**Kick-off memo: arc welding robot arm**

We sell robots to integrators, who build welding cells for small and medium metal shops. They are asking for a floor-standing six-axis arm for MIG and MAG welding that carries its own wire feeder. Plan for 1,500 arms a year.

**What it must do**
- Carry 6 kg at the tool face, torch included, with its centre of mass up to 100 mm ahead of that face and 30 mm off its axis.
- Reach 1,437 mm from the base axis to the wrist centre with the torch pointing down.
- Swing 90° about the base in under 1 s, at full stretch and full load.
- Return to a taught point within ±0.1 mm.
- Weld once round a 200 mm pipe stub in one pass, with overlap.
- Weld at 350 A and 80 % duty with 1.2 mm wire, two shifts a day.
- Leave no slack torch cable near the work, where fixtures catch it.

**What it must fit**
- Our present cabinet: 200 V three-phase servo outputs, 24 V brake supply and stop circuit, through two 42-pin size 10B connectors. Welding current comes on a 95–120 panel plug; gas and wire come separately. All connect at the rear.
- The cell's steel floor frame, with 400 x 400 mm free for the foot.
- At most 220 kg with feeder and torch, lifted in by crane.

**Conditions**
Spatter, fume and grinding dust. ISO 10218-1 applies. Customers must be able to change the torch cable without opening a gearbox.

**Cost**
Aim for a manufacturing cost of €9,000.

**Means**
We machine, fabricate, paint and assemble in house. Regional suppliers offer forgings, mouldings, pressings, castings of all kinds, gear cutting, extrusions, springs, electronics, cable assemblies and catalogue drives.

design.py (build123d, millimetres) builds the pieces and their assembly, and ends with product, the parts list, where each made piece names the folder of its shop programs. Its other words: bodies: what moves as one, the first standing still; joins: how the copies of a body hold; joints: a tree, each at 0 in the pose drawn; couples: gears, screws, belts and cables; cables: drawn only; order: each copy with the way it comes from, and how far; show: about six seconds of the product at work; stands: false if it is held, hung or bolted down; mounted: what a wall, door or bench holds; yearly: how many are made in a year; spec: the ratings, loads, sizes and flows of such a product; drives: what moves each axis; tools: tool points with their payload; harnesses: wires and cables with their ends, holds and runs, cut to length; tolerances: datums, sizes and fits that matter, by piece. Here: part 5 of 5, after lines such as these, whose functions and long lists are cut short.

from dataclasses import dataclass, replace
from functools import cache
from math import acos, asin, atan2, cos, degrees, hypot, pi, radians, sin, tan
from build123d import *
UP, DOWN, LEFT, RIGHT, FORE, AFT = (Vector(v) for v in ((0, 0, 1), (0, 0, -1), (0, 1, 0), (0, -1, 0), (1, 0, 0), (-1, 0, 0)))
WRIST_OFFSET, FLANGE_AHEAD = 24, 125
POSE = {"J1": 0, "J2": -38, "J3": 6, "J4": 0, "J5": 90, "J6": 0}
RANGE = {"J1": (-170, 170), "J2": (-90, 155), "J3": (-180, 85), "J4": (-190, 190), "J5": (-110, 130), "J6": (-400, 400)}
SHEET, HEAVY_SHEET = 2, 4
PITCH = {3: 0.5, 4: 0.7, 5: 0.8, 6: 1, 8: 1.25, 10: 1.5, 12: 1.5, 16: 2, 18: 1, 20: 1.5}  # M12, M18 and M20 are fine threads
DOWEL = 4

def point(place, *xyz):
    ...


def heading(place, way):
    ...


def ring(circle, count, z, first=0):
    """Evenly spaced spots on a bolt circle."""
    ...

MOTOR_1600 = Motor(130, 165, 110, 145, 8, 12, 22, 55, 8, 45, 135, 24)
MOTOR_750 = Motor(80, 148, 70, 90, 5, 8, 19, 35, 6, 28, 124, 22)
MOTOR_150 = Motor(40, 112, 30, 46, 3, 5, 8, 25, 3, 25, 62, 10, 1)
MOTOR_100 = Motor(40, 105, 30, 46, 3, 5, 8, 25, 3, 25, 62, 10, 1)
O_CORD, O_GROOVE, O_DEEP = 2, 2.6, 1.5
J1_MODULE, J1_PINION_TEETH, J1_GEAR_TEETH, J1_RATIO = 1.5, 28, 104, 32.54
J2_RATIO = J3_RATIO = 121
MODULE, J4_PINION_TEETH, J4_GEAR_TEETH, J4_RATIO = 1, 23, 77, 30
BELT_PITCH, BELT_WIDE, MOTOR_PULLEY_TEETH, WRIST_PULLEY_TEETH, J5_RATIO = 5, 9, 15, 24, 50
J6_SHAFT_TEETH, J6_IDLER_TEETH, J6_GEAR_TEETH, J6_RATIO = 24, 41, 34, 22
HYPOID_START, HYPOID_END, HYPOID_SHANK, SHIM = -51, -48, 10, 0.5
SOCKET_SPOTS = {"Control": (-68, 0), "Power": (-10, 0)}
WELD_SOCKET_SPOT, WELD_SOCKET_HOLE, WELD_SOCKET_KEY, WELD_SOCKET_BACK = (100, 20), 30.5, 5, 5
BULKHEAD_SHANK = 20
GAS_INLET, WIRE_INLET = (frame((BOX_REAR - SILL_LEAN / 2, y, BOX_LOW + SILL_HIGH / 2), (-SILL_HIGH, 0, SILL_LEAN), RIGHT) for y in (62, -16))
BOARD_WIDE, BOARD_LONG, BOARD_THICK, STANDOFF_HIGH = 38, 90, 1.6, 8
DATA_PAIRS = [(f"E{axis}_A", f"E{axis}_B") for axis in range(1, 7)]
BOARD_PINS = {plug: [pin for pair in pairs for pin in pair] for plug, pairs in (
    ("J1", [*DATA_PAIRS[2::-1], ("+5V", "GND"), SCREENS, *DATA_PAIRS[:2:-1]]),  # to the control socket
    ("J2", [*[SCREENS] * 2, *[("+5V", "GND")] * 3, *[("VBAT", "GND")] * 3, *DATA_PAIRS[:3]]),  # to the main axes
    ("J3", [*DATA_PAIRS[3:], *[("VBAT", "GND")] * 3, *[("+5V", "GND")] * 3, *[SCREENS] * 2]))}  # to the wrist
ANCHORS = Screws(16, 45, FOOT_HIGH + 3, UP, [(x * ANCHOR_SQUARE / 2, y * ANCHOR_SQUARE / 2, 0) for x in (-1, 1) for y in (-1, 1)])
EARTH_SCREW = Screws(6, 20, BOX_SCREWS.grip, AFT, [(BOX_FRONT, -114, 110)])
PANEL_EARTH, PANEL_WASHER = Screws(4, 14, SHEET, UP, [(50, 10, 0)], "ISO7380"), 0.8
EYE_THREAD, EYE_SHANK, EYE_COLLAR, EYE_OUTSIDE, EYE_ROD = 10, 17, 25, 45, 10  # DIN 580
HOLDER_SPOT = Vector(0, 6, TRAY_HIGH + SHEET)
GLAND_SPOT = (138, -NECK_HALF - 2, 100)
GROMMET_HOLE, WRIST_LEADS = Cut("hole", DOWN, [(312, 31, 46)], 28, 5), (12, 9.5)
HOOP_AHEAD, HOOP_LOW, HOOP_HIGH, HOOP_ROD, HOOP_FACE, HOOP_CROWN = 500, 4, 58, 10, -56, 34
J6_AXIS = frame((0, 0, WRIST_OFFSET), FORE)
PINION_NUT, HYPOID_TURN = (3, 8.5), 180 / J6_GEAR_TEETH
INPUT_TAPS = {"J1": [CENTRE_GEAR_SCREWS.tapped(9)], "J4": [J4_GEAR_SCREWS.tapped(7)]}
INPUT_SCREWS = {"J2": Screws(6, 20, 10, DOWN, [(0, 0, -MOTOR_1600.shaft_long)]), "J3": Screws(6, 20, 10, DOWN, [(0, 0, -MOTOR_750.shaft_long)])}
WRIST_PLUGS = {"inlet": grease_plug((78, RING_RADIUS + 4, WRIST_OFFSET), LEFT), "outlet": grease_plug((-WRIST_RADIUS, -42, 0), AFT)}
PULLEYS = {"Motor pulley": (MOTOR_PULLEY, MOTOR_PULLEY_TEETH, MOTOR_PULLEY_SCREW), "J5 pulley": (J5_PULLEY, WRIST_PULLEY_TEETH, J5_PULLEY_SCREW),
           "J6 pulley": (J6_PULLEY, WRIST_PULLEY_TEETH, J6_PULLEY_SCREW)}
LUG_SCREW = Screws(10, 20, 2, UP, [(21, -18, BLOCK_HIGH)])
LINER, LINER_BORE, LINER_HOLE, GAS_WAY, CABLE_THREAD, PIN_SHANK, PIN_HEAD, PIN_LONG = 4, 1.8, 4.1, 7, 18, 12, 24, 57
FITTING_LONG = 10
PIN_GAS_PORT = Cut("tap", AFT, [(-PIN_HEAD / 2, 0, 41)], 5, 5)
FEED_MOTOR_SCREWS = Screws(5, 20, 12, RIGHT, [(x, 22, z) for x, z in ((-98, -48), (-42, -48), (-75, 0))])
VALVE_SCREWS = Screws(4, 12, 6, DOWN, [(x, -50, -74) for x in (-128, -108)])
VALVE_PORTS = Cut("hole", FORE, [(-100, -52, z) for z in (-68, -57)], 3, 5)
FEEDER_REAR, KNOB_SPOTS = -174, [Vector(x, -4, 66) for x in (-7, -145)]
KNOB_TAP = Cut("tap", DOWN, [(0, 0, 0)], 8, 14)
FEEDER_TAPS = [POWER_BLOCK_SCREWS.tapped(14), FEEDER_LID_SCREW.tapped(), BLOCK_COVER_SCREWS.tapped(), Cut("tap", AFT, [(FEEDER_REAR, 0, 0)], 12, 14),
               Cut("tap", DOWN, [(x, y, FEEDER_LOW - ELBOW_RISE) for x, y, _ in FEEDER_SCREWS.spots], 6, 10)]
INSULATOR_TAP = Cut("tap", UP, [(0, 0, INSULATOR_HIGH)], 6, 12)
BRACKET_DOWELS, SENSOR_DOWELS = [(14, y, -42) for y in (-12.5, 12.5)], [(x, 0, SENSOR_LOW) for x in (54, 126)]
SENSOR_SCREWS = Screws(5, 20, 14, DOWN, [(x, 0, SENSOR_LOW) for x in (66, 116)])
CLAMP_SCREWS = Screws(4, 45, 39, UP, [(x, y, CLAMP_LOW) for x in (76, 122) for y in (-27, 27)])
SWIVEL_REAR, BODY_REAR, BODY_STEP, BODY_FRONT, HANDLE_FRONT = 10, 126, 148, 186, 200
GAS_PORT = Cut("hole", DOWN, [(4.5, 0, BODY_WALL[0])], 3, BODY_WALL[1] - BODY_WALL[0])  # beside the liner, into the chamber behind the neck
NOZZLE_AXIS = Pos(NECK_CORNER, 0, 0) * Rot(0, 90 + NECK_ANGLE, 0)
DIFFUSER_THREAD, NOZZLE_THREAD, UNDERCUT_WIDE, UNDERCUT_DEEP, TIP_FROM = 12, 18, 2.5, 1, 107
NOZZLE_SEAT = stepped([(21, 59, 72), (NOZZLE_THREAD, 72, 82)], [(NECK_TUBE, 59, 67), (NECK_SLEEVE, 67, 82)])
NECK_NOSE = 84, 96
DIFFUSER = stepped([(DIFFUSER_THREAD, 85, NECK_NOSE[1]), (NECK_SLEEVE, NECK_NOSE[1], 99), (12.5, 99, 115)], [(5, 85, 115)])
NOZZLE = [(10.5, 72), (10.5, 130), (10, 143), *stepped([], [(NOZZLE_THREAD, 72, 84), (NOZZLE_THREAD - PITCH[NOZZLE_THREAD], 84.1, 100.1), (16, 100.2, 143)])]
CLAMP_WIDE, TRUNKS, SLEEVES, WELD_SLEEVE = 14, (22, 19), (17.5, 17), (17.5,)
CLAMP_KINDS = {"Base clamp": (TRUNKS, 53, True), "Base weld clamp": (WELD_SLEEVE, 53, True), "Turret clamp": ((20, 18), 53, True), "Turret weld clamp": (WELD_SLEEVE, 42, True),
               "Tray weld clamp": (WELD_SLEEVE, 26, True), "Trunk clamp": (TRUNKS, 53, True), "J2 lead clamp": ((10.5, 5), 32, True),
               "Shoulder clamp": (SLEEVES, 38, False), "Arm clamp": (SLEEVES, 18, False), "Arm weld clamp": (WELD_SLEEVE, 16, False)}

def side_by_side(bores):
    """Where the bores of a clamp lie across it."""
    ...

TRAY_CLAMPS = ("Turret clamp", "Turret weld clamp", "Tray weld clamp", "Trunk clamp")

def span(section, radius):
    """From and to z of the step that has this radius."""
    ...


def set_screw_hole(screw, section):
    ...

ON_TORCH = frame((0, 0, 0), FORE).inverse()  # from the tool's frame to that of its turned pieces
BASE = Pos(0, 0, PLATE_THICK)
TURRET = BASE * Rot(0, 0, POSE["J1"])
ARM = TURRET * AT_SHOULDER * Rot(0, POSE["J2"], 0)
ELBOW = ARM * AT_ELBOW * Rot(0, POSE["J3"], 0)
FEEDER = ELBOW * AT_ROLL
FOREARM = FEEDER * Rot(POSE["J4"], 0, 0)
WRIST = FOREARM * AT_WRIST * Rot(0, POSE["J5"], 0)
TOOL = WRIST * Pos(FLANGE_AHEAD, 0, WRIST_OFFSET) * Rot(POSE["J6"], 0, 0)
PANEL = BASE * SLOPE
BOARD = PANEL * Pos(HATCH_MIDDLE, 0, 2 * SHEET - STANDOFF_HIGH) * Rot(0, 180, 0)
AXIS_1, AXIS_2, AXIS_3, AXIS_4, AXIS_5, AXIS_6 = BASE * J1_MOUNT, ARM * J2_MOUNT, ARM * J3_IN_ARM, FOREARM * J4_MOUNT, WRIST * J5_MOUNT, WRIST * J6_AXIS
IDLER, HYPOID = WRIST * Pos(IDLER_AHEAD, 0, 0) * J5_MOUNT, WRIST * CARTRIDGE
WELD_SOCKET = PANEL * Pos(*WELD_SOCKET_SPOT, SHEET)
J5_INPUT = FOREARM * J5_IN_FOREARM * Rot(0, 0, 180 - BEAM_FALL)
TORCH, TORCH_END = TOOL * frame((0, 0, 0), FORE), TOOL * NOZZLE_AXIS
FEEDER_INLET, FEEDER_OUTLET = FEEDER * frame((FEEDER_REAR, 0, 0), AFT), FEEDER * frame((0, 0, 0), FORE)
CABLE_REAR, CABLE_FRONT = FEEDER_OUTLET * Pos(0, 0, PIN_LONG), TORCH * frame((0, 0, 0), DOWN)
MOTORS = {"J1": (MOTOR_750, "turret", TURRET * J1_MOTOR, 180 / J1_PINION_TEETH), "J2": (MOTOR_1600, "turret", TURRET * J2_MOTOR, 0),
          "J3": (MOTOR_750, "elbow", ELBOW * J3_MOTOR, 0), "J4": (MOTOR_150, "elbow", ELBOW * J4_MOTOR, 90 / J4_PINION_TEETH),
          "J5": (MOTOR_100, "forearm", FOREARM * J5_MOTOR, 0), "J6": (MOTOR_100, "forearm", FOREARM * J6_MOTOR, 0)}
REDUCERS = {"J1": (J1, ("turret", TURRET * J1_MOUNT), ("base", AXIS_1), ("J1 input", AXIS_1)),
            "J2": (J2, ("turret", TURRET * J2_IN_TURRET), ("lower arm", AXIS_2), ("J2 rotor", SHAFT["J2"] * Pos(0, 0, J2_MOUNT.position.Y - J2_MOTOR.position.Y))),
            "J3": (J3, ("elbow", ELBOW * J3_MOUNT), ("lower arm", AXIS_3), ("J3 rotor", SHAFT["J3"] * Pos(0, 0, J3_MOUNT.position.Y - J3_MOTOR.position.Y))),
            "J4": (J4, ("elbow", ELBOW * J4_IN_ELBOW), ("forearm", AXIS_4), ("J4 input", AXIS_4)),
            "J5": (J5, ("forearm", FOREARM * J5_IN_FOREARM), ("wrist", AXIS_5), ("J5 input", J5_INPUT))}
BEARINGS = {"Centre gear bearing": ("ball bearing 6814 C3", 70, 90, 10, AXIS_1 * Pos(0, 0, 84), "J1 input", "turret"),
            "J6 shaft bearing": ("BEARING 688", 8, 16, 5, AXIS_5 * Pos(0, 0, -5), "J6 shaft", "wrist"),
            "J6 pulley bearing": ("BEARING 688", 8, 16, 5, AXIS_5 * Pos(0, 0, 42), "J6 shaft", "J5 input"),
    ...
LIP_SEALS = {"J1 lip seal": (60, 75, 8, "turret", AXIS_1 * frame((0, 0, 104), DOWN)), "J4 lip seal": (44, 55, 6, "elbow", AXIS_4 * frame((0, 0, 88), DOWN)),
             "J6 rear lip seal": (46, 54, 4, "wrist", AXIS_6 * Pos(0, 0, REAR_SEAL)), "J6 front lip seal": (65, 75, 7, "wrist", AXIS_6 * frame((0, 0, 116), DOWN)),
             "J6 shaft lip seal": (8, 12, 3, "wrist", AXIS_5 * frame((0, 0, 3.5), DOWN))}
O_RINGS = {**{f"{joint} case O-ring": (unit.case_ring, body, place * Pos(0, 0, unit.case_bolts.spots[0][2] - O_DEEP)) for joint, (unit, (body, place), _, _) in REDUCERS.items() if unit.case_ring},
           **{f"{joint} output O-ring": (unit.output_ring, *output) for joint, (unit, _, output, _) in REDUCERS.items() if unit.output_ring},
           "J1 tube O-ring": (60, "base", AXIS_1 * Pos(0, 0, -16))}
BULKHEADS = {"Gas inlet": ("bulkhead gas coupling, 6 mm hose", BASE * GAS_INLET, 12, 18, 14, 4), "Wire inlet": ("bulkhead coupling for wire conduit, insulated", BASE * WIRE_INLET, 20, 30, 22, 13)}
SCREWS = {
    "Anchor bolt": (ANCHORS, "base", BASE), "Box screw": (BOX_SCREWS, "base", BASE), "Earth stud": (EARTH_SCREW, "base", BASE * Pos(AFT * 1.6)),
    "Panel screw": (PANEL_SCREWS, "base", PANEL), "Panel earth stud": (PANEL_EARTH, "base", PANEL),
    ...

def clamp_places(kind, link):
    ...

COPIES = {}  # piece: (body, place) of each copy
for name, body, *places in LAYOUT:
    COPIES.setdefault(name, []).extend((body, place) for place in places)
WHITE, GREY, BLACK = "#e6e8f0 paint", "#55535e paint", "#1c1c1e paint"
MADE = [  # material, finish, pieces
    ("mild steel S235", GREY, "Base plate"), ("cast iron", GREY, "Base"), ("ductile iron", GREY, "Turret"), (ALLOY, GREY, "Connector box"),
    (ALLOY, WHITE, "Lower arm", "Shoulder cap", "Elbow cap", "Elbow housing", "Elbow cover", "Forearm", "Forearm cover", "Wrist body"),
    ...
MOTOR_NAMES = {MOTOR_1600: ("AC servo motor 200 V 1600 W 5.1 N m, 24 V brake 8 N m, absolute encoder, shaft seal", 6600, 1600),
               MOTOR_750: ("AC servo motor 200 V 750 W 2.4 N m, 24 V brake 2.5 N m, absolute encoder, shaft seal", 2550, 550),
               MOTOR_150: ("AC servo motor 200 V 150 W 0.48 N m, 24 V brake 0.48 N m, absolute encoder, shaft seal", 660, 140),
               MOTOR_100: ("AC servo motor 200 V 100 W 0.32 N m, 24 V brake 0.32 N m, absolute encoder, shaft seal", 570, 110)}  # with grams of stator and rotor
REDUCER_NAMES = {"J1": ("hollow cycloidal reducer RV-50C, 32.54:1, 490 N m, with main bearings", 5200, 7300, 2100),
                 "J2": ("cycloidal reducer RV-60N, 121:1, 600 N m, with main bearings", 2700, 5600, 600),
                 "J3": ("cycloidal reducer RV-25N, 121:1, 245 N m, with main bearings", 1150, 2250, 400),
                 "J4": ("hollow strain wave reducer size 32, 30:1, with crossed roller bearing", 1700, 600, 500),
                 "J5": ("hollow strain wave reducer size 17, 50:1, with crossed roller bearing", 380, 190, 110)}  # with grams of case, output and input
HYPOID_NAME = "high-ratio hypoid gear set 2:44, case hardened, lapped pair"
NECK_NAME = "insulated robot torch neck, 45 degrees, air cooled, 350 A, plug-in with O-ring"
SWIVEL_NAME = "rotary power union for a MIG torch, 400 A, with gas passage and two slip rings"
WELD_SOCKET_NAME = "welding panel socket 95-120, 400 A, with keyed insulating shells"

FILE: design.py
# Lip seals and dowels are drawn at their nominal size; they are sold oversize for a press fit
JOINS_PRESSED = [("Centre gear", "Centre gear bearing inner"), ("Turret", "J1 lip seal"), ("Elbow housing", "J4 lip seal"),
                 ("Wrist body", "J6 rear lip seal"), ("Bearing retainer", "J6 front lip seal"), ("Wrist body", "Idler pin"),
                 ("J6 idler", "Idler bearing outer"), ("J5 reducer input", "J6 pulley bearing outer"),
                 ("J5 reducer output", "J6 shaft lip seal"), ("Tool flange", "Flange dowel"), ("Torch adapter", "Bracket dowel"), ("Torch bracket", "Sensor dowel"), ("Torch clamp", "Handle dowel"),
                 ("Battery cover", "Board standoff"),  # self-clinching
                 ("Torch handle", "Torch body"),  # on a knurl
                 ("Socket front shell", "Welding plug")]  # pushed in and locked by a quarter turn


def xyz(vector):
    return [round(v, 4) for v in vector]


def at(place, *where):
    return xyz(point(place, *(where or (0, 0, 0))))


def to(place, way=UP):
    return [round(v, 6) for v in heading(place, Vector(way).normalized())]


def copies(*names):
    return [c for name in names for c in ([f"{name}-{k + 1}" for k in range(len(COPIES[name]))] if name in COPIES else [name])]


def female(*cuts):
    return [{"male": False, "d": c.d, "pitch": PITCH[c.d], "from": xyz(Vector(s)), "to": xyz(Vector(s) - c.way * c.depth)} for c in cuts for s in c.spots]


def thread(d, start, end, male=True, pitch=0):
    return [{"male": male, "d": d, "pitch": pitch or PITCH[d], "from": xyz(start), "to": xyz(end)}]


def bought(name, grams, finish="steel", material="steel", threads=()):
    return {"bought": name, "grams": grams, "finish": finish, "material": material, **({"threads": threads} if threads else {})}


pieces = {name: {"folder": name.lower().replace(" ", "_"), "material": material, "finish": finish} for material, finish, *names in MADE for name in names}
pieces |= {name: {"bought": f"{s.standard} M{s.m}x{s.length}", "finish": "blackened steel" if name.endswith("bolt") else "zinc steel"} for name, (s, _, _) in SCREWS.items()}
for joint, (motor, *_) in MOTORS.items():
    name, stator_grams, rotor_grams = MOTOR_NAMES[motor]
    pieces[f"{joint} motor"] = bought(name, stator_grams, BLACK)
    pieces[f"{joint} rotor"] = bought(name, rotor_grams, threads=female(INPUT_SCREWS[joint].tapped()) if joint in INPUT_SCREWS else ())
for joint, (unit, *_) in REDUCERS.items():
    name, *grams = REDUCER_NAMES[joint]
    pieces[f"{joint} reducer case"] = bought(name, grams[0], "blackened steel")
    pieces[f"{joint} reducer output"] = bought(name, grams[1], threads=female(unit.output_bolts.tapped()))
    pieces[f"{joint} reducer input"] = bought(name, grams[2], threads=female(*INPUT_TAPS.get(joint, [])))
pieces |= {name: {"bought": f"ORING {bore}x{O_CORD}"} for name, (bore, *_) in O_RINGS.items()}
for name, (kind, bore, outside, wide, *_) in BEARINGS.items():
    pieces |= {f"{name} {part}": {"bought": kind} if bore < 10 else bought(kind, round((outside ** 2 - bore ** 2) * wide * share / 225)) for part, share in (("inner", 0.3), ("outer", 0.7))}
pieces |= {name: bought(f"radial lip seal {bore} x {outside} x {wide}", round(outside * wide / 36), "black rubber", "rubber NBR") for name, (bore, outside, wide, *_) in LIP_SEALS.items()}
for name, (kind, _, d, *_) in BULKHEADS.items():
    pieces[name] = bought(kind, d * d // 5, "brass", "brass", thread(d, UP * 0, DOWN * BULKHEAD_SHANK))
for kind, (bores, reach, stud) in CLAMP_KINDS.items():
    pieces[kind] = bought(f"hinged cable clamp {' + '.join(map(str, bores))} mm, cushioned, {'M5 stud' if stud else 'M4 boss'}", round(0.4 * (sum(bores) + reach)), "zinc steel",
                          threads=thread(5, FORE * reach, FORE * (reach + 6)) if stud else thread(4, FORE * reach, FORE * (reach - 6), False))
for name, kind in (("Control", "heavy-duty connector 10B, 42 pins, 10 A"), ("Power", "heavy-duty connector 10B, 42 pins, 250 V 10 A, coded")):
    pieces |= {f"{name} {part}": bought(kind, 150, "#9a9aa2 paint", "aluminium") for part in ("socket", "hood")}
pieces |= {
    "Anchor washer": {"bought": "ISO7089 M16"}, "Lug washer": {"bought": "ISO7089 M10"},
    **{f"{name} dowel": {"bought": f"ISO2338 {DOWEL}x{long}"} for name, long in (("Flange", 10), ("Bracket", 10), ("Sensor", 10), ("Handle", 16))},
    "Hoop outer nut": {"bought": f"ISO4035 M{HOOP_ROD}"}, "Hoop inner nut": {"bought": f"ISO4035 M{HOOP_ROD}"}, "Board standoff": {"bought": f"STANDOFF M3x{STANDOFF_HIGH}"},
    **{name: {"bought": "ISO10511 M4"} for name in ("Socket nut", "Blanking nut", "Holder nut", "Panel earth nut")},
    "Welding socket": bought(WELD_SOCKET_NAME, 85, "brass", "brass", thread(20, UP * 0, DOWN * BULKHEAD_SHANK)),
    **{f"Socket {side} shell": bought(WELD_SOCKET_NAME, 10, "#4c4a50 plastic", "PA6-GF30") for side in ("front", "rear")},
    "Welding socket nut": bought("lock nut M20 x 1.5", 12, "brass", "brass", thread(20, UP * 0, UP * 5, False)),
    **{f"{joint} buffer sleeve": bought("flanged spacer sleeve for M6, 10 long", 3, "zinc steel") for joint in ("J1", "J2")}, "Pinion spacer": bought("ground bearing spacer 10 x 14, matched for preload", 5),
    "Earth lock washer": bought("serrated contact washer M6", 1, "zinc steel"), "Panel earth lock washer": bought("serrated contact washer M4", 0.3, "zinc steel"),
    "Eye bolt": bought(f"eye bolt DIN 580 M{EYE_THREAD}", 110, "zinc steel", threads=thread(EYE_THREAD, DOWN * EYE_OUTSIDE / 2, DOWN * (EYE_OUTSIDE / 2 + EYE_SHANK))),
    **{f"{link} grease nipple": bought("grease nipple DIN 71412 M6", 3, "zinc steel", threads=thread(6, UP * 0, DOWN * 5)) for link in ("Turret", "Elbow")},
    "J2 rear buffer": bought("rubber buffer 25 x 22 on an M8 stud", 30, "black rubber", "rubber", thread(8, UP * 0, DOWN * 8)),
    "Feeder insulator": bought("stand-off insulator 16 x 30, M6", 20, "black plastic", "bakelite", thread(6, UP * 0, DOWN * 8) + female(INSULATOR_TAP)),
    "Welding plug": bought("angled welding plug 95-120, 400 A", 160, "#4c4a50 plastic", "rubber"),
    "Cable grommet": bought("split strain-relief grommet for a 28 mm hole", 5, "black rubber", "rubber"),
    "Sleeve gland": bought("split flange gland for two sleeves", 30, "black plastic", "PA6"),
    "Feeder frame": bought("four-roll wire feed plate, insulated 30 mm rolls and guides", 1300, "aluminium", "aluminium",
                           female(*FEEDER_TAPS) + [thread(8, spot - UP * 10, spot + UP * 10)[0] for spot in KNOB_SPOTS]),
    "Insulating bush": bought("insulating shoulder bush for M5", 1, "black plastic", "PPS-GF40"),
    "Feeder lid": bought("guard for the wire feed plate", 90, "#2a2a30 plastic", "PC"), "Feeder knob": bought("fluted knob M8", 14, "black plastic", "PA6", female(KNOB_TAP)),
    "Feeder motor": bought("wire feed gearmotor 42 V 65 W with encoder", 1600, BLACK, threads=female(FEED_MOTOR_SCREWS.tapped())),
    "Gas valve": bought("gas solenoid valve 24 V 4 W", 70, "#3b6ea8 plastic", "brass", female(VALVE_SCREWS.tapped())),
    "Conduit coupling": bought("quick coupling for wire conduit", 110, "brass", "brass", thread(12, UP * 0, DOWN * 10) + thread(16, UP * 36, UP * 46)),
    "Conduit boot": bought("bend guard nut for wire conduit", 15, "black plastic", "PA6", thread(16, UP * 0, UP * 14, False)),
    "J5 belt": bought("toothed belt HTD 715-5M-9", 25, "black rubber", "rubber"), "J6 belt": bought("toothed belt HTD 830-5M-9", 30, "black rubber", "rubber"),
    **{name: bought(f"timing pulley HTD {teeth}-5M-09, bore {2 * section[-1][0]:g} with keyway", grams, "aluminium", "aluminium", female(set_screw_hole(screw, section)))
       for (name, (section, teeth, screw)), grams in zip(PULLEYS.items(), (14, 21, 31))},
    "J6 pulley key": bought("parallel key DIN 6885 A 3 x 3 x 10", 0.7), "Idler circlip": {**bought("circlip DIN 471 8 x 0.8", 0.2, "blackened steel", "spring steel"), "flexible": True},
    "Hypoid pinion": bought(HYPOID_NAME, 42, threads=thread(HYPOID_SHANK, UP * (PINION_NUT[0] - 1), UP * (PINION_NUT[1] + 0.5), pitch=0.75)), "Hypoid wheel": bought(HYPOID_NAME, 160),
    "Pinion nut": bought("self-locking bearing nut M10 x 0.75", 6, threads=thread(HYPOID_SHANK, *(UP * z for z in PINION_NUT), False, 0.75)),
    "Swivel housing": bought(SWIVEL_NAME, 420, "brass", "brass", thread(CABLE_THREAD, UP * BODY_REAR, UP * (BODY_REAR + 10))),
    "Swivel spindle": bought(SWIVEL_NAME, 480, "copper", "copper", thread(CABLE_THREAD, UP * 0, UP * 12, False)),
    **{f"{side} cable fitting": bought(f"{side.lower()} crimp fitting of the torch cable, M18 x 1", 45, "brass", "brass", thread(CABLE_THREAD, UP * 0, DOWN * FITTING_LONG)) for side in ("Front", "Rear")},
    "Neck conductor": bought(NECK_NAME, 160, "copper", "copper", thread(DIFFUSER_THREAD, *(point(NOZZLE_AXIS, 0, 0, z) for z in NECK_NOSE), False)),
    "Neck insulation": bought(NECK_NAME, 20, "black plastic", "PTFE"), "Torch neck": bought(NECK_NAME, 90, BLACK),
    "Nozzle seat": bought(NECK_NAME, 20, "brass", "brass", thread(NOZZLE_THREAD, *(UP * z for _, z in NOZZLE_SEAT[2:4]))),
    "Nozzle insulator": bought("ceramic spatter sleeve for a 350 A torch", 3, "white plastic", "ceramic"),
    "Shock sensor": bought("torch shock sensor, spring-seated, 24 V break contact", 380, BLACK, "aluminium", female(SENSOR_SCREWS.tapped(), CLAMP_SCREWS.tapped())),
    "Contact tip": bought("contact tip M6 x 40, CuCrZr, for 1.2 mm wire", 12, "copper", "copper", thread(6, UP * 115, UP * TIP_FROM)),
    "Neck liner": {**bought("coated steel coil liner 1.8 x 4, for 1.2 mm wire", 14), "flexible": True}}
for name, section, m, male in (("Gas diffuser", DIFFUSER, DIFFUSER_THREAD, True), ("Gas nozzle", NOZZLE, NOZZLE_THREAD, False)):
    pieces[name].setdefault("threads", []).extend(thread(m, *(UP * z for z in span(section, m / 2)), male))

bodies = {"base": []}
for name, found in COPIES.items():
    for copy, (body, _) in zip(copies(name), found):
        bodies.setdefault(body, []).append(copy)

LINKS = ["base", "turret", "lower arm", "elbow", "forearm", "wrist", "flange"]
joints = [{"name": joint, "type": "hinge", "on": on, "moves": moves, "at": at(centre), "axis": to(link, way), "range": [end - POSE[joint] for end in RANGE[joint]]}
          for joint, on, moves, (centre, link, way) in zip(POSE, LINKS, LINKS[1:], (
              (AXIS_1 * Pos(0, 0, 37), BASE, UP), (AXIS_2 * Pos(0, 0, 36), ARM, LEFT), (AXIS_3 * Pos(0, 0, 33), ARM, LEFT),
              (AXIS_4 * Pos(0, 0, 14), FOREARM, FORE), (AXIS_5 * Pos(0, 0, 11), WRIST, LEFT), (AXIS_6 * Pos(0, 0, 94), WRIST, FORE)))]
joints += [{"name": name, "type": "hinge", "on": on, "moves": name, "at": at(place), "axis": to(place, way)} for name, on, place, way in (
    ("J1 input", "turret", AXIS_1, UP), ("J4 input", "elbow", AXIS_4, UP), ("J5 input", "forearm", AXIS_5, DOWN),
    ("J6 shaft", "wrist", AXIS_5, DOWN), ("J6 idler", "wrist", IDLER, DOWN), ("J6 pinion", "wrist", HYPOID, DOWN),
    *[(f"{joint} rotor", body, place, UP) for joint, (_, body, place, _) in MOTORS.items()])]


def couple(follows, drive, follower, driver, **how):
    return {"follows": follows, "drive": drive, "between": copies(follower, driver), **how}


couples = [
    couple("J1 input", "J1", "J1 reducer input", "J1 reducer output", ratio=J1_RATIO, unit=True),
    couple("J1 rotor", "J1 input", "J1 pinion", "Centre gear", ratio=-J1_GEAR_TEETH / J1_PINION_TEETH),
    couple("J2 rotor", "J2", "J2 reducer input", "J2 reducer output", ratio=J2_RATIO, unit=True),
    couple("J3 rotor", "J3", "J3 reducer input", "J3 reducer output", ratio=-J3_RATIO, unit=True),
    couple("J4 input", "J4", "J4 reducer input", "J4 reducer output", ratio=J4_RATIO, unit=True),
    couple("J4 rotor", "J4 input", "J4 pinion", "J4 gear", ratio=-J4_GEAR_TEETH / J4_PINION_TEETH),
    couple("J5 input", "J5", "J5 reducer input", "J5 reducer output", ratio=-J5_RATIO, unit=True),
    couple("J5 rotor", "J5 input", "Motor pulley-1", "J5 pulley", belt="J5 belt-1"),
    couple("J6 pinion", "J6", "Hypoid pinion", "Hypoid wheel", ratio=J6_RATIO),
    couple("J6 idler", "J6 pinion", "J6 idler", "J6 gear", ratio=-J6_GEAR_TEETH / J6_IDLER_TEETH),
    couple("J6 shaft", "J6 idler", "J6 shaft", "J6 idler", ratio=-J6_IDLER_TEETH / J6_SHAFT_TEETH),
    couple("J6 rotor", "J6 shaft", "Motor pulley-2", "J6 pulley", belt="J6 belt-1")]  # this belt passes J5, so its motor turns with J5 as well

# ---- Order of assembly
# Screws that have no lock nut go in with medium thread lock; grease plugs and nipples go in with thread sealant
# Thread lock cracks polycarbonate, so the screws of block cover and feeder lid have a dry nylon patch instead
# Liquid gasket seals the faces of the J1 to J4 motors, the J4 tube, the J5 reducer, and the wrist's cover, cartridge and retainer


def put(*names, on=BASE, way=UP, travel=120):
    return {"put": copies(*names), "from": to(on, way), "travel": travel}


def drive_in(name):
    screws, _, place = SCREWS[name]
    past = MOTORS[name[:2]][0].length if name[2:] == " motor screw" else 0
    return put(name, on=place, way=screws.way, travel=screws.length + past + 4)


def group(name, first, *steps):
    return {"group": name, "steps": [{"put": copies(*([first] if isinstance(first, str) else first))}, *steps]}


def rings(name):
    return f"{name} inner", f"{name} outer"


def reducer(joint):
    return [f"{joint} reducer {part}" for part in ("case", "output", "input")]


def servo(joint):
    return f"{joint} motor", f"{joint} rotor"


def o_rings(joint, axis):
    return put(f"{joint} case O-ring", on=axis), put(f"{joint} output O-ring", on=axis, way=DOWN)


def belt_drive(joint, k):
    return (group(f"{joint} drive", servo(joint), put(f"Motor plate-{k}", way=RIGHT), drive_in(f"{joint} motor screw"), put(f"Motor pulley-{k}", way=RIGHT), drive_in(f"{joint} motor set screw")),
            put(f"@{joint} drive", way=RIGHT, travel=150), drive_in(f"{joint} plate screw"), put(f"{joint} belt", way=RIGHT), put(f"{joint} pulley", way=RIGHT))


order = [
    {"put": ["Base-1"]},  # on an open stand, so that the harness is clamped from below
    group("J1 gearing", reducer("J1"), put("Centre gear"), drive_in("Centre gear screw"), put(*rings("Centre gear bearing")), *o_rings("J1", AXIS_1)),
    group("turret", "Turret", put("J1 lip seal", way=DOWN), put("@J1 gearing", way=DOWN), drive_in("J1 case bolt")),
    put("@turret"), drive_in("J1 output bolt"), put("J1 tube O-ring", way=DOWN), put("J1 cable tube", way=DOWN, travel=220), drive_in("Tube screw"),
    put("Base clamp", "Base weld clamp", way=DOWN), put("J1 stop"), drive_in("J1 stop bolt"),
    put("Connector box", way=AFT), drive_in("Box screw"), put("Earth lock washer", way=AFT, travel=20), drive_in("Earth stud"),
    put("Gas inlet", "Wire inlet", on=GAS_INLET),
    *[step for k, side, way in ((1, "left", LEFT), (2, "right", RIGHT))
      for step in (put(f"J1 buffer-{k}", way=way, travel=30), put(f"J1 buffer sleeve-{k}", way=way, travel=30), drive_in(f"J1 {side} buffer screw"))],
    put("Eye bolt"), group("J1 drive", servo("J1"), put("J1 pinion", way=DOWN), drive_in("J1 pinion set screw")), put("@J1 drive"), drive_in("J1 motor screw"),
    put(*TRAY_CLAMPS, "Turret grease nipple"), drive_in("J1 grease plug"), {"put": copies("J2 lead clamp"), "path": [[0, 10, 0], [0, 0, 36], [0, 50, 0], [-20, 25, 0], [0, 0, 150]]},
    put("J2 front buffer", way=FORE), put("J2 buffer sleeve", way=FORE), drive_in("J2 buffer screw"),
    group("J2 gearing", reducer("J2"), *o_rings("J2", AXIS_2)), put("@J2 gearing", way=RIGHT), drive_in("J2 case bolt"),
    put(*servo("J2"), way=LEFT), drive_in("J2 motor screw"), drive_in("J2 input screw"),
    put("Lower arm", way=RIGHT), drive_in("J2 output bolt"), drive_in("J2 grease plug"), put("Shoulder cap", way=RIGHT), drive_in("Shoulder cap screw"),
    group("J3 gearing", reducer("J3"), *o_rings("J3", AXIS_3)),
    group("J4 gearing", reducer("J4"), put("J4 gear", on=AXIS_4), drive_in("J4 gear screw"), put("J4 case O-ring", on=AXIS_4)),
    group("J4 drive", servo("J4"), put("J4 pinion", on=ELBOW, way=FORE), drive_in("J4 pinion set screw")),
    group("elbow", "Elbow housing", put("@J3 gearing", way=RIGHT), drive_in("J3 case bolt"), put(*servo("J3"), way=LEFT), drive_in("J3 motor screw"), drive_in("J3 input screw"),
          put("J4 lip seal", on=ELBOW, way=FORE), put("@J4 gearing", on=ELBOW, way=FORE), drive_in("J4 case bolt"), put("J4 cable tube", on=ELBOW, way=FORE),
          put("@J4 drive", on=ELBOW, way=AFT, travel=160), drive_in("J4 motor screw"), put("Elbow grease nipple-1", on=ELBOW, way=AFT), put("Elbow grease nipple-2", on=ELBOW)),
    put("@elbow", way=LEFT), drive_in("J3 output bolt"), drive_in("J3 grease plug"), put("Elbow cap", way=RIGHT), drive_in("Elbow cap screw"),
    put("Forearm", on=FOREARM, way=FORE), drive_in("J4 output bolt"), drive_in("J4 grease plug"),
    group("hoop", "Cable hoop", put("Hoop outer nut", way=RIGHT)), put("@hoop", way=LEFT), put("Hoop inner nut", way=RIGHT),
    group("J5 gearing", reducer("J5"), put(*rings("J6 pulley bearing"), way=RIGHT), put("J6 shaft lip seal", way=LEFT, travel=20)), put("@J5 gearing", way=RIGHT), drive_in("J5 case bolt"),
    group("cartridge", "Bearing cartridge", put(*rings("Pinion front bearing"), way=LEFT), put("Pinion spacer", way=RIGHT), put(*rings("Pinion rear bearing"), way=RIGHT)),
    group("pinion shaft", "Hypoid pinion", put("J6 gear", way=RIGHT), put("@cartridge", way=RIGHT), put("Pinion nut", way=RIGHT)),
    group("flange", "Tool flange", put(*rings("J6 bearing"), on=WRIST, way=AFT), put("Wheel shim", on=WRIST, way=AFT),
          put("Hypoid wheel", on=WRIST, way=AFT), drive_in("Hypoid wheel screw"), put("Flange dowel", on=AXIS_6)),
    group("wrist", "Wrist body", put(*rings("J6 shaft bearing"), way=RIGHT), put("Idler pin", way=LEFT), put("J6 rear lip seal", on=AXIS_6),
          put("Pinion shim", way=RIGHT), put("@pinion shaft", way=RIGHT), put("Cartridge cap", way=RIGHT), drive_in("Cartridge screw"),
          put("@flange", on=AXIS_6), put("Bearing retainer", on=AXIS_6), drive_in("Retainer screw"), put("J6 front lip seal", on=AXIS_6),
          drive_in("Wrist pad bolt"), *[drive_in(f"Wrist grease {name} plug") for name in WRIST_PLUGS]),
    put("@wrist", way=LEFT), drive_in("J5 output bolt"), put("J6 shaft", way=LEFT), put("J6 pulley key", on=AXIS_5, way=FORE, travel=10),
    group("idler", "J6 idler", put(*rings("Idler bearing"), way=RIGHT)), put("@idler", way=LEFT), put("Idler circlip", way=LEFT, travel=20),
    put("Wrist cover", way=LEFT), drive_in("Wrist cover screw"),
    *belt_drive("J5", 1), {"put": copies("J5 pulley set screw"), "path": [xyz(heading(J5_INPUT, FORE * 20)), xyz(RIGHT * 60)]}, *belt_drive("J6", 2), drive_in("J6 pulley set screw"),
    put("Feeder bracket", on=ELBOW, way=(-1, 0, 0.1), travel=60), drive_in("Feeder bracket screw"),
    group("feeder", "Feeder frame", put("Feeder motor", way=LEFT), drive_in("Feed motor screw"),
          put("Gas valve", way=RIGHT), drive_in("Valve screw"), put("Feeder knob", on=ELBOW), put("Conduit coupling", on=FEEDER_INLET), put("Conduit boot", on=FEEDER_INLET),
          put("Feeder insulator", on=ELBOW, way=DOWN), *[put(name, on=ELBOW, way=FORE) for name in ("Block insulator", "Power block", "Insulating bush")], drive_in("Power block screw"),
          put("Power block angle", on=ELBOW, way=(0, -1, -1), travel=60)),
    put("@feeder", on=ELBOW), drive_in("Feeder screw"),
    put("Torch adapter", on=TORCH), drive_in("Adapter screw"), put("Bracket dowel", on=TORCH), put("Torch bracket", on=TORCH), drive_in("Torch bracket screw"),
    put("Sensor dowel", on=TOOL, travel=20), put("Shock sensor", on=TOOL), drive_in("Sensor screw"),
    group("torch", "Torch handle", put("Torch body", on=TORCH, way=DOWN, travel=190), put("Swivel housing", "Swivel spindle", on=TORCH, way=DOWN, travel=140),
          put("Front cable fitting", on=CABLE_FRONT), put("Torch clamp", on=TORCH, way=DOWN, travel=150), put("Handle dowel", on=TOOL, way=DOWN, travel=20)),
    {"put": ["@torch"], "path": [xyz(heading(TOOL, move)) for move in (UP * 5, FORE * 40, UP * 120)]}, drive_in("Torch clamp screw"),
    put("Neck conductor", "Neck insulation", "Torch neck", "Nozzle seat", on=TORCH), drive_in("Neck set screw"), {"put": copies("Neck liner"), "in_place": "threaded"},
    *[put(name, on=TORCH_END) for name in ("Gas diffuser", "Nozzle insulator", "Contact tip", "Gas nozzle")],
    group("cable end", "Power pin", put("Rear cable fitting", on=CABLE_REAR)), {"put": ["@cable end"], "path": [xyz(heading(FEEDER, FORE * 330)), xyz(LEFT * 150)]}, drive_in("Power pin set screw"),
    put("Sleeve gland", way=RIGHT), drive_in("Gland screw"), put("Cable grommet", on=FOREARM, way=DOWN, travel=30),
    put("Lug washer", on=ELBOW), drive_in("Lug screw"),
    group("panel", "Connector plate", put("Control socket", "Control hood", "Power socket", "Power hood", "Welding socket", "Socket front shell", on=PANEL), drive_in("Socket screw"), drive_in("Blanking screw"),
          drive_in("Panel earth stud"), put("Panel earth lock washer", "Socket rear shell", on=PANEL, way=DOWN), put("Socket nut", "Blanking nut", "Welding socket nut", "Panel earth nut", on=PANEL, way=DOWN)),
    put("@panel", on=PANEL), drive_in("Panel screw"), put("Welding plug", on=PANEL),
    group("battery", "Battery cover", put("Board standoff", on=PANEL), put("Battery board", on=BOARD), drive_in("Board screw")), put("@battery", on=PANEL), drive_in("Battery cover screw"),
    group("side plate", "Turret side plate", put("Shoulder clamp", way=LEFT), drive_in("Shoulder clamp screw")), put("@side plate", way=RIGHT), drive_in("Side plate screw"),
    group("lid", "Turret lid", put("Conduit holder"), drive_in("Holder screw"), put("Holder nut", way=DOWN)), {"put": ["@lid"], "path": [[0, 0, 9], [-200, 0, 0]]}, drive_in("Lid screw"), put("J2 rear buffer", travel=20),
    group("strip", "Guide strip", put("Arm weld clamp", way=RIGHT), drive_in("Weld clamp screw"), put("Arm clamp", way=LEFT), drive_in("Arm clamp screw")),
    put("@strip", way=RIGHT), drive_in("Strip screw"),
    put("Elbow cover", way=LEFT), drive_in("Elbow cover screw"), put("Elbow plate", on=ELBOW, way=FORE, travel=40), drive_in("Elbow plate screw"),
    put("Hump plate", way=LEFT), drive_in("Hump plate screw"), put("Forearm gasket", way=RIGHT), put("Forearm cover", way=RIGHT), drive_in("Forearm cover screw"),
    put("Feeder lid", way=RIGHT, travel=60), drive_in("Feeder lid screw"),
    {"put": copies("Power block cover"), "path": [xyz(heading(ELBOW, move)) for move in (LEFT * 2, UP * 140)]}, drive_in("Block cover screw"), put("Base plate", way=DOWN),
    *[{"put": copies(name)[k::2], "path": [xyz(UP * ANCHORS.length), xyz(way * 100)]} for name in ("Anchor washer", "Anchor bolt") for k, way in enumerate((RIGHT, LEFT))]]


# ---- Wiring. The cabinet holds the breakers, the drivers, the contactors and the two-channel stop circuit, which cuts the motor and brake rails.
# Power socket:   200 V three-phase from one servo amplifier each to J1 (4 A), J2 (9 A), J3 (4 A), J4 (1.6 A), J5 and J6 (1.1 A), with earth;
#                 24 V to each brake (0.3 to 0.9 A) in its motor's cable; 42 V, 3 A to the feed motor.
# Control socket: 5 V, 0.6 A and six serial pairs to the battery board, and on to each encoder with the cell's 3.6 V;
#                 the shock sensor's break contact (24 V, in the stop circuit); 24 V, 0.2 A to the gas valve; 5 V and two tracks of the feed motor's encoder.
#                 Each screen's drain wire (FG) has its own pin, and goes on through the socket to the cabinet's earth bar.
# Welding socket: 12 to 36 V, 350 A at 80 % duty, to the power block and through torch cable, swivel and neck to the contact tip; the work lead returns it.
# Earth:          base and connector plate have a stud each; turret, elbow and forearm are earthed by the cores of the motors that are bolted to their bare seats.
WELD_AMPS = round(350 * 0.8 ** 0.5)  # the steady current that heats as much
# The motors have loose fine-stranded wires in a sleeve, which bear the twist of J1 and J4. Each row: mm2 and amps of the phases, amps of the brake, the two plugs
MOTOR_LEADS = {MOTOR_1600: (2.5, 9, 0.9, "M17 6", "M12 8"), MOTOR_750: (1.5, 4, 0.4, "M17 6", "M12 8"),
               MOTOR_150: (0.75, 1.6, 0.3, "Mini-Fit 2x3", "JST PHD 2x4"), MOTOR_100: (0.75, 1.1, 0.3, "Mini-Fit 2x3", "JST PHD 2x4")}


def end(copy, by, link, spot, way, **more):
    return {"on": copies(copy)[0], "by": by, "at": at(link, *spot), "out": to(link, way), **more}


def motor_end(joint, side):
    motor, _, place, _ = MOTORS[joint]
    return end(f"{joint} motor", MOTOR_LEADS[motor][3 if side > 0 else 4], place, motor.socket_at(side), UP * motor.plug_way, row=to(place, LEFT), keyed="by the lead's length")


def clamp(kind, link, k=0, bore=0):
    across = side_by_side(CLAMP_KINDS[kind][0])[bore]
    return {"by": f"{kind}-{k + 1}", **breakout(clamp_places(kind, link)[k], (0, across, 0), UP)}


def breakout(link, spot, way):
    return {"at": at(link, *spot), "along": to(link, way)}


def led(link, *spots):
    return [at(link, *spot) for spot in spots]


def sleeved(*via):
    return {"via": list(via), "cover": "sleeve"}


def motor_wires(k, joint):
    mm2, amps, brake, *_ = MOTOR_LEADS[MOTORS[joint][0]]
    cores = zip(("U", "V", "W", "PE", "BRAKE+", "BRAKE-"), ("red", "white", "black", "green-yellow", "yellow", "blue"), [mm2] * 4 + [0.5] * 2, (amps, amps, amps, 0, brake, brake))
    return [[net if net == "PE" else f"{joint}_{net}", f"socket.{6 * k + pin}", f"{joint}.{pin}", f"{size} mm2 flex 600 V {colour}", load] for pin, (net, colour, size, load) in enumerate(cores, 1)]

def encoder_cable(k, joint):
    """Three pairs and the screen's drain wire."""
    plug = "J2" if k < 3 else "J3"
    pins = BOARD_PINS[plug]
    firsts = [pins.index("+5V") + 2 * (k % 3), pins.index("VBAT") + 2 * (k % 3), pins.index(DATA_PAIRS[k][0])]
    cores = zip([first + second for first in firsts for second in (0, 1)] + [pins.index("FG") + k % 3], ("red", "black", "pink", "grey", "blue", "violet", "green"))
    return {"kind": f"7x{0.14 if k < 3 else 0.08} screened twisted-pair robot cable", "from": f"plug {plug}", "to": joint,
            "cores": [[pins[index], str(index + 1), str(pin), colour, 0.1] for pin, (index, colour) in enumerate(cores, 1)]}


def arm_harness(name, bore, ends, holds, runs, **conductors):
    """One of the two sleeves that run side by side from a socket in the base to all six motors."""
    socket = end(f"{name} hood", "heavy-duty 42", PANEL, (*SOCKET_SPOTS[name], SHEET - 10), DOWN, drawn=f"{name} socket-1", amps=10, keyed="coding pins", **THREADED)
    clamps = {hold: clamp(kind, link, k, bore) for hold, kind, link, k in (
        ("base", "Base clamp", BASE, 0), ("turret", "Turret clamp", TURRET, 0), ("trunk", "Trunk clamp", TURRET, 0), ("J2 lead", "J2 lead clamp", TURRET, 0),
        ("shoulder", "Shoulder clamp", TURRET, 0), ("arm foot", "Arm clamp", ARM, 0), ("arm head", "Arm clamp", ARM, 1))}
    clamps["gland"] = {"by": "Sleeve gland-1", **breakout(ELBOW * Pos(GLAND_SPOT), (0, -CLAMP_WIDE / 2, -side_by_side(SLEEVES)[bore]), LEFT)}
    clamps["hump"] = {"by": "Cable grommet-1", **breakout(FOREARM * Pos(GROMMET_HOLE.spots[0]), (0, side_by_side(WRIST_LEADS)[bore], GROMMET_HOLE.depth / 2), UP)}
    return {"name": name, "after": "Lug screw-1", "ends": {"socket": socket, **{joint: motor_end(joint, -1 if bore else 1) for joint in MOTORS}, **ends},
            "holds": clamps | holds, "runs": runs, **conductors}


COLOURS = ["white", "brown", "green", "yellow", "grey", "pink", "red", "blue"]
THREADED = {"fitted_in_place": True}  # the crimped contacts go into their inserts once the harness is drawn down into the base
SHOCK_PLUG = {"by": "JST SM 2", "at": at(FEEDER, 46, 8, -40), "body": "elbow"}
power_harness = arm_harness(
    "Power", 0, {"feed motor": end("Feeder motor", "Mini-Fit 2x1", FEEDER, (-30, 50, -40), FORE),
                 "earth": end("Earth stud", "ring M6", BASE, EARTH_SCREW.above(EARTH_SCREW.grip)[0], LEFT, row=to(BASE, AFT)),
                 "panel earth": end("Panel earth stud", "ring M4", PANEL, PANEL_EARTH.spots[0], RIGHT, row=to(PANEL, DOWN))}, {},
    [["socket", 110, "panel earth"], ["socket", 220, *led(BASE, (-262, -36, 84), (-200, -70, 104)), "earth"],
     sleeved("socket", 185, *led(BASE, (-256, 10, 56)), "base", 456, *led(BASE, (-110, 24, 32), (-32, 22, 26), (6, 13, 85), (6, 13, 205), (-32, 20, 250)), "trunk", 108, *led(TURRET, (-130, -10, 243)), "turret"),
     sleeved("trunk", 190, *led(TURRET, (-128, 44, 230), (-102, 80, 210), (-60, 85, 226)), "J1"),
     sleeved("turret", 305, *led(TURRET, (-92, -112, 260), (-36, -110, 260), (12, -80, 254), (22, -40, 250), (42, 10, 240)), "J2 lead", 330,
             *led(TURRET, (132, 20, 252), (142, 22, 284), (145, 66, 296), (145, 72, 328)), "J2"),
     sleeved("turret", 230, *led(TURRET, (-92, -122, 243), (-30, -132, 236), (20, -126, 226)), "shoulder", 430,
             *led(TURRET, (111, -125, 319), (132, -125, 362), (113, -125, 408), (59, -123, 453)), "arm foot", 335, "arm head", 390,
             *led(ARM, (-56, -120, 629), (5, -118, 680), (96, -112, 688)), "gland"),
     sleeved("gland", 245, *led(ELBOW, (118, 0, 66), (72, 14, -10), (54, 45, -14)), "J3"), sleeved("gland", 215, *led(ELBOW, (112, 5, 104), (76, 36, 116), (60, 42, 160)), "J4"),
     sleeved("gland", 225, *led(ELBOW, (100, -12, 116), (45, 0, 128), (14, 36, 156)), "feed motor"),
     sleeved("gland", 385, *led(ELBOW, (122, -6, 112), (98, -4, 146), (106, 0, 198), (160, 6, 219)), *led(FOREARM, (255, 8, 9), (298, 22, 18)), "hump"),
     ["hump", 110, *led(FOREARM, (346, 34, 74)), "J5"], ["hump", 69, *led(FOREARM, (308, 8, 74)), "J6"]],
    wires=[*[wire for k, joint in enumerate(MOTORS) for wire in motor_wires(k, joint)],
           *[[f"FEED_M{pole}", f"socket.{36 + pin}", f"feed motor.{pin}", f"0.75 mm2 flex 600 V {colour}", 3] for pin, pole, colour in ((1, "+", "brown"), (2, "-", "blue"))],
           # Both earth wires start at the terminals on the insert's frame
           *[["PE", f"socket.{pin}", f"{stud}.1", "2.5 mm2 green-yellow"] for pin, stud in ((41, "earth"), (42, "panel earth"))]])
control_harness = arm_harness(
    "Control", 1,
    {**{f"plug {plug}": {"board": "Battery board-1", "ref": plug, "keyed": "by the housing's colour", **THREADED} for plug in BOARD_PINS},
     "gas": end("Gas inlet", "fitting", BASE * GAS_INLET, (0, 0, -BULKHEAD_SHANK), DOWN), "valve port": end("Gas valve", "fitting", FEEDER, VALVE_PORTS.spots[0], FORE),
     "feed encoder": end("Feeder motor", "JST PH 5", FEEDER, (-30, 50, -20), FORE),
     "valve": end("Gas valve", "JST XH 2", FEEDER, (-136, -50, -63), AFT), "shock": {**SHOCK_PLUG, "out": to(FEEDER, DOWN), "mates": "Torch.shock"}},
    {"board": breakout(BASE, (-254, 92, 76), (2, -2, -1.5))},
    [["socket", 195, *led(BASE, (-268, 66, 70), (-256, 26, 44)), "base"], ["gas", 165, "base"], *[[f"plug {plug}", long, "board"] for plug, long in zip(BOARD_PINS, (63, 68, 71))],
     ["board", 130, "base"], sleeved("base", 474, *led(BASE, (-110, 2, 32), (-44, 2, 28), (-15, -2, 85), (-15, -2, 205), (-40, 2, 248)), "trunk", 79, "turret"),
     ["trunk", 262, *led(TURRET, (-126, 8, 222), (-130, 50, 218), (-104, 100, 210), (-60, 113, 226)), "J1"],
     ["turret", 300, *led(TURRET, (-84, -102, 254), (-36, -102, 252), (18, -76, 246), (32, -40, 244), (48, 10, 232)), "J2 lead", 215, *led(TURRET, (150, 22, 250), (170, 62, 290), (175, 74, 325)), "J2"],
     sleeved("turret", 225, *led(TURRET, (-84, -108, 238), (-30, -120, 220), (30, -125, 212)), "shoulder", 440,
              *led(TURRET, (127, -125, 309), (151, -125, 362), (127, -125, 420), (71, -123, 467)), "arm foot", 335, "arm head", 360,
              *led(ARM, (-40, -120, 619), (13, -118, 662), (96, -112, 668)), "gland"),
     ["gland", 210, *led(ELBOW, (116, -14, 60), (72, 14, 18), (54, 45, 14)), "J3"], ["gland", 235, *led(ELBOW, (112, 5, 94), (76, 52, 116), (60, 58, 160)), "J4"],
     ["gland", 165, *led(ELBOW, (100, -12, 104), (54, 0, 122)), "shock"], ["gland", 260, *led(ELBOW, (100, -6, 108), (50, 6, 122), (22, 20, 150), (10, 46, 180)), "feed encoder"],
     ["gland", 282, *led(ELBOW, (100, -20, 106), (40, -28, 122), (-10, -48, 128), (-50, -50, 131)), "valve port"],
     ["gland", 376, *led(ELBOW, (100, -20, 106), (40, -28, 120), (-40, -46, 116), (-140, -50, 116), (-160, -50, 132)), "valve"],
     sleeved("gland", 420, *led(ELBOW, (124, 6, 112), (114, 10, 178), (160, 11, 206)), *led(FOREARM, (255, 11, -4), (302, 32, 14)), "hump"),
     ["hump", 115, *led(FOREARM, (346, 38, 82)), "J5"],
     ["hump", 90, *led(FOREARM, (308, 10, 82)), "J6"]],
    cables=[
     *[encoder_cable(k, joint) for k, joint in enumerate(MOTORS)],
     {"kind": "16x0.25 screened twisted-pair cable", "from": "socket", "to": "plug J1",
      "cores": [[net, str(pin), str(pin), COLOURS[(pin - 1) % 8], 0.6 if net in ("+5V", "GND") else 0.02] for pin, net in enumerate(BOARD_PINS["J1"], 1)]},
     {"kind": "2x0.25 robot cable", "from": "socket", "to": "valve", "cores": [["GAS+", "17", "1", "brown", 0.2], ["GAS-", "18", "2", "blue", 0.2]]},
     {"kind": "2x0.25 robot cable", "from": "socket", "to": "shock", "cores": [["SHOCK_A", "19", "1", "brown", 0.02], ["SHOCK_B", "20", "2", "blue", 0.02]]},
     {"kind": "5x0.14 screened twisted-pair robot cable", "from": "socket", "to": "feed encoder",
      "cores": [[net, str(20 + pin), str(pin), COLOURS[pin - 1], 0.05] for pin, net in enumerate(("FEED_5V", "FEED_A", "FEED_0V", "FEED_B", "FG"), 1)]},
     {"kind": "PU hose", "d": 6, "from": "gas", "to": "valve port"}])
ROPES = 6  # laid side by side, to bear the twist of J1; one sleeve or lug is crimped over all at each end
weld_harness = {
    "name": "Welding cable", "after": "Lug screw-1",
    "ends": {"socket": end("Welding socket", "screw", PANEL, (*WELD_SOCKET_SPOT, SHEET - BULKHEAD_SHANK), DOWN, amps=400, mm2=120),
             "lug": end("Lug screw", "ring M10", FEEDER, LUG_SCREW.spots[0], (1, -4, 2), row=to(FEEDER), amps=400, mm2=120)},
    "holds": {"base": clamp("Base weld clamp", BASE), "turret": clamp("Turret weld clamp", TURRET), "tray": clamp("Tray weld clamp", TURRET),
              "arm foot": clamp("Arm weld clamp", ARM), "arm head": clamp("Arm weld clamp", ARM, 1)},
    "runs": [{"via": ["socket", 190, "base"], "cover": "ties"}, sleeved("base", 444, *led(BASE, (-110, -24, 30), (-30, -22, 24), (6, -16, 85), (6, -16, 205), (-30, -14, 246)), "turret"),
             {"via": ["turret", 260, *led(TURRET, (-94, -66, 220), (-56, -108, 206), (20, -84, 204)), "tray"], "cover": "ties"},
             sleeved("tray", 535, *led(TURRET, (150, -76, 218), (204, -120, 230), (150, -182, 238), (79, -178, 282), (49, -170, 355), (36, -163, 434)), "arm foot", 368, "arm head", 520,
                      *led(ARM, (-59, -172, 614), (-35, -195, 693), (7, -215, 757), (50, -205, 792), (74, -170, 798), (70, -100, 800)), "lug")],
    "wires": [["WELD+", "socket.1", "lug.1", "16 mm2 PTFE flex black", round(WELD_AMPS / ROPES, 1)] for _ in range(ROPES)]}


def shock_wires(start, finish):
    return [[net, f"{start}.{pin}", f"{finish}.{pin}", f"AWG24 PTFE flex {colour}", 0.02] for pin, (net, colour) in enumerate((("SHOCK_A", "brown"), ("SHOCK_B", "blue")), 1)]


# The torch cable is bought ready-made, with a crimped fitting at each end: under one jacket, six ropes lie round a gas tube with a pull-out liner.
TORCH_ENDS = {"pin": ("Rear cable fitting", CABLE_REAR), "swivel": ("Front cable fitting", CABLE_FRONT)}
torch_harness = {
    "name": "Torch", "after": "Lug screw-1",
    "ends": {**{name: end(piece, "mould", place, (0, 0, FITTING_LONG), UP, pins={str(pin): at(place, *spot) for pin, spot in enumerate(ring(15, ROPES, FITTING_LONG), 1)})
                for name, (piece, place) in TORCH_ENDS.items()},
             "shock": {**SHOCK_PLUG, "out": to(FEEDER, UP), "mates": "Control.shock"}, "slip rings": end("Swivel spindle", "lead", TORCH, (0, -PIN_HEAD / 2, 3), (0, -1, -2))},
    "holds": {"feeder": breakout(FEEDER, (82, 0, 0), FORE), "flange": breakout(WRIST * J6_AXIS, (0, 0, FLANGE_AHEAD - 36), UP)},
    "runs": [["pin", 15, "feeder"], ["shock", 52, "feeder"], ["flange", 26, "swivel"], ["flange", 45, "slip rings"],
             sleeved("feeder", 685, *led(FOREARM, (160, -8, -2), (255, -8, -2), (400, -22, 22), (500, -20, 42), (600, -4, 50), (660, 0, -16)), "flange")],
    "cables": [{"kind": "steel coil liner in a silicone hose", "d": GAS_WAY + 1, "from": "pin", "to": "swivel"}],
    "wires": [["WELD+", f"pin.{pin}", f"swivel.{pin}", "16 mm2 PTFE flex black", round(WELD_AMPS / ROPES, 1)] for pin in range(1, ROPES + 1)] + shock_wires("shock", "slip rings")}
sensor_harness = {
    "name": "Sensor lead", "after": "Lug screw-1",
    "ends": {"brushes": end("Swivel housing", "lead", TOOL, (SWIVEL_REAR + 3, 18, 0), (1, 4, 0)), "sensor": end("Shock sensor", "JST PH 2", TOOL, (44, 25, -41), AFT)},
    "runs": [["brushes", 65, *led(TOOL, (20, 28, -8), (22, 27, -32)), "sensor"]], "wires": shock_wires("brushes", "sensor")}


def single_lead(name, kind, d, start, long, finish, *points):
    return {"name": name, "ends": {"a": start, "b": finish}, "runs": [["a", long, *points, "b"]], "cables": [{"kind": kind, "d": d, "from": "a", "to": "b"}]}


def to_cabinet(x, y, z):
    return {"by": "open", "at": at(PANEL, x, y, z), "out": to(PANEL, (0, 6, 1))}


harnesses = [
    weld_harness, power_harness, control_harness, torch_harness, sensor_harness,
    {**single_lead("Torch gas", "PTFE hose", 4, end("Gas valve", "fitting", FEEDER, VALVE_PORTS.spots[1], FORE), 185, end("Power pin", "fitting", FEEDER_OUTLET, PIN_GAS_PORT.spots[0], AFT, exit=to(FEEDER, DOWN)),
                   *led(FEEDER, (-62, -46, -72), (-4, -36, -72), (38, -26, -40))), "after": "Lug screw-1"},
    *[single_lead(f"{name} lead", "multicore machine cable", 20, end(f"{name} hood", "mould", PANEL, (x, y - 50, 64), RIGHT), 116, to_cabinet(x, -165, 54)) for name, (x, y) in SOCKET_SPOTS.items()],
    single_lead("Welding lead", "rubber welding cable", 16, end("Welding plug", "mould", WELD_SOCKET, (0, -128, 42), RIGHT), 54.3, to_cabinet(WELD_SOCKET_SPOT[0], -162, 40)),
    single_lead("Gas lead", "yellow PU hose", 8, end("Gas inlet", "fitting", BASE * GAS_INLET, (0, 0, 14), UP), 105, to_cabinet(-42, -165, 54))]
# The wire conduit, from the inlet up through J1 and in a free arc to the feeder
wire_conduit = {"d": 12, "finish": "#b0202c plastic", "through": [[body, at(link, *spot), to(link, way)] for body, link, spot, way in (
    ("base", BASE * WIRE_INLET, (0, 0, 0), DOWN), ("base", BASE, (-175, -46, 40), (6, 0, -1)), ("base", BASE, (-80, -40, 20), (8, 1, 0)),
    ("base", BASE, (18, -8, 110), UP), ("turret", TURRET, HOLDER_SPOT, UP),
    ("turret", TURRET, HOLDER_SPOT + UP * 56, UP), ("turret", TURRET, (-105, 0, 395), AFT), ("turret", TURRET, (-410, 0, 350), AFT),
    ("elbow", FEEDER_INLET, (0, 0, 100), DOWN), ("elbow", FEEDER_INLET, (0, 0, 20), DOWN))]}

# Taught points, J1 to J6: a fillet weld once round a 220 mm pipe stub, with an overlap, the torch dragged at 14 degrees
WELD_PATH = [(-17, -12, 38, -18, 73, -192), (-11, -3, 29, -7, 81, -151), (-12, 9, 17, 6, 82, -115), (-16, 17, 7, 15, 77, -82), (-22, 20, 3, 20, 68, -51), (-28, 16, 9, 19, 57, -19),
             (-32, 7, 20, 10, 46, 20), (-32, -4, 32, -8, 45, 71), (-26, -13, 39, -20, 57, 122), (-17, -12, 38, -18, 73, 168), (-11, -3, 29, -7, 81, 209)]


def moved_to(angles, seconds, steady=False):
    return {"move": {joint: angle - POSE[joint] for joint, angle in zip(POSE, angles)}, "seconds": seconds, **({"steady": True} if steady else {})}


product = {
    "name": "Six-axis arc welding robot arm, 6 kg, 1437 mm reach",
    "yearly": 1500,
    "pieces": pieces, "bodies": bodies, "joints": joints, "couples": couples, "order": order, "harnesses": harnesses, "cables": [wire_conduit],
    "joins": [*[[f"{a}-1", copy, "press"] for a, b in JOINS_PRESSED for copy in copies(b)],
              ["Turret-1", "Centre gear bearing outer-1", "glue"],  # a slip fit with bearing retainer, which leaves the ring its play
              ["Power block-1", "Power block angle-1", "glue"], ["Torch clamp-1", "Torch handle-1", "clamp"], ["Forearm-1", "Cable grommet-1", "snap"], ["Idler pin-1", "Idler circlip-1", "snap"]],
    "drives": [{"joint": joint, "by": copies(*servo(joint)), "rated": rated, "peak": peak, "speed": speed, "brake": True, **({"with": "J5"} if joint == "J6" else {})}
               for joint, rated, peak, speed in (("J1", 230, 680, 225), ("J2", 520, 1500, 225), ("J3", 230, 610, 225), ("J4", 22.3, 67, 343), ("J5", 18, 44, 425), ("J6", 11, 30, 629))],
    "tools": [{"on": "Tool flange-1", "at": at(TOOL), "payload_kg": 6}],
    "stands": False, "mounted": ["Base plate-1"],  # its edges are welded to the floor frame of the cell
    "tolerances": {name: {"features": [{"at": at(place, x + into, y, z), "d": DOWEL, "size": "H7", "position": 0.02} for x, y, z in BRACKET_DOWELS]}
                   for name, place, into in (("Torch adapter", ON_TORCH, -2), ("Torch bracket", Pos(), 2))},
    "spec": {"grams": 196000,
             "flows": [{"of": "shielding gas", "bar": 0.5, "in": at(TORCH * Pos(0, 0, 2), *GAS_PORT.spots[0]), "out": at(TORCH_END, 6, 0, 140), "bore": 1.5}]},
    "show": [moved_to(WELD_PATH[0], 1), *[moved_to(angles, 0.4, steady=True) for angles in WELD_PATH[1:]], moved_to(POSE.values(), 1)]}
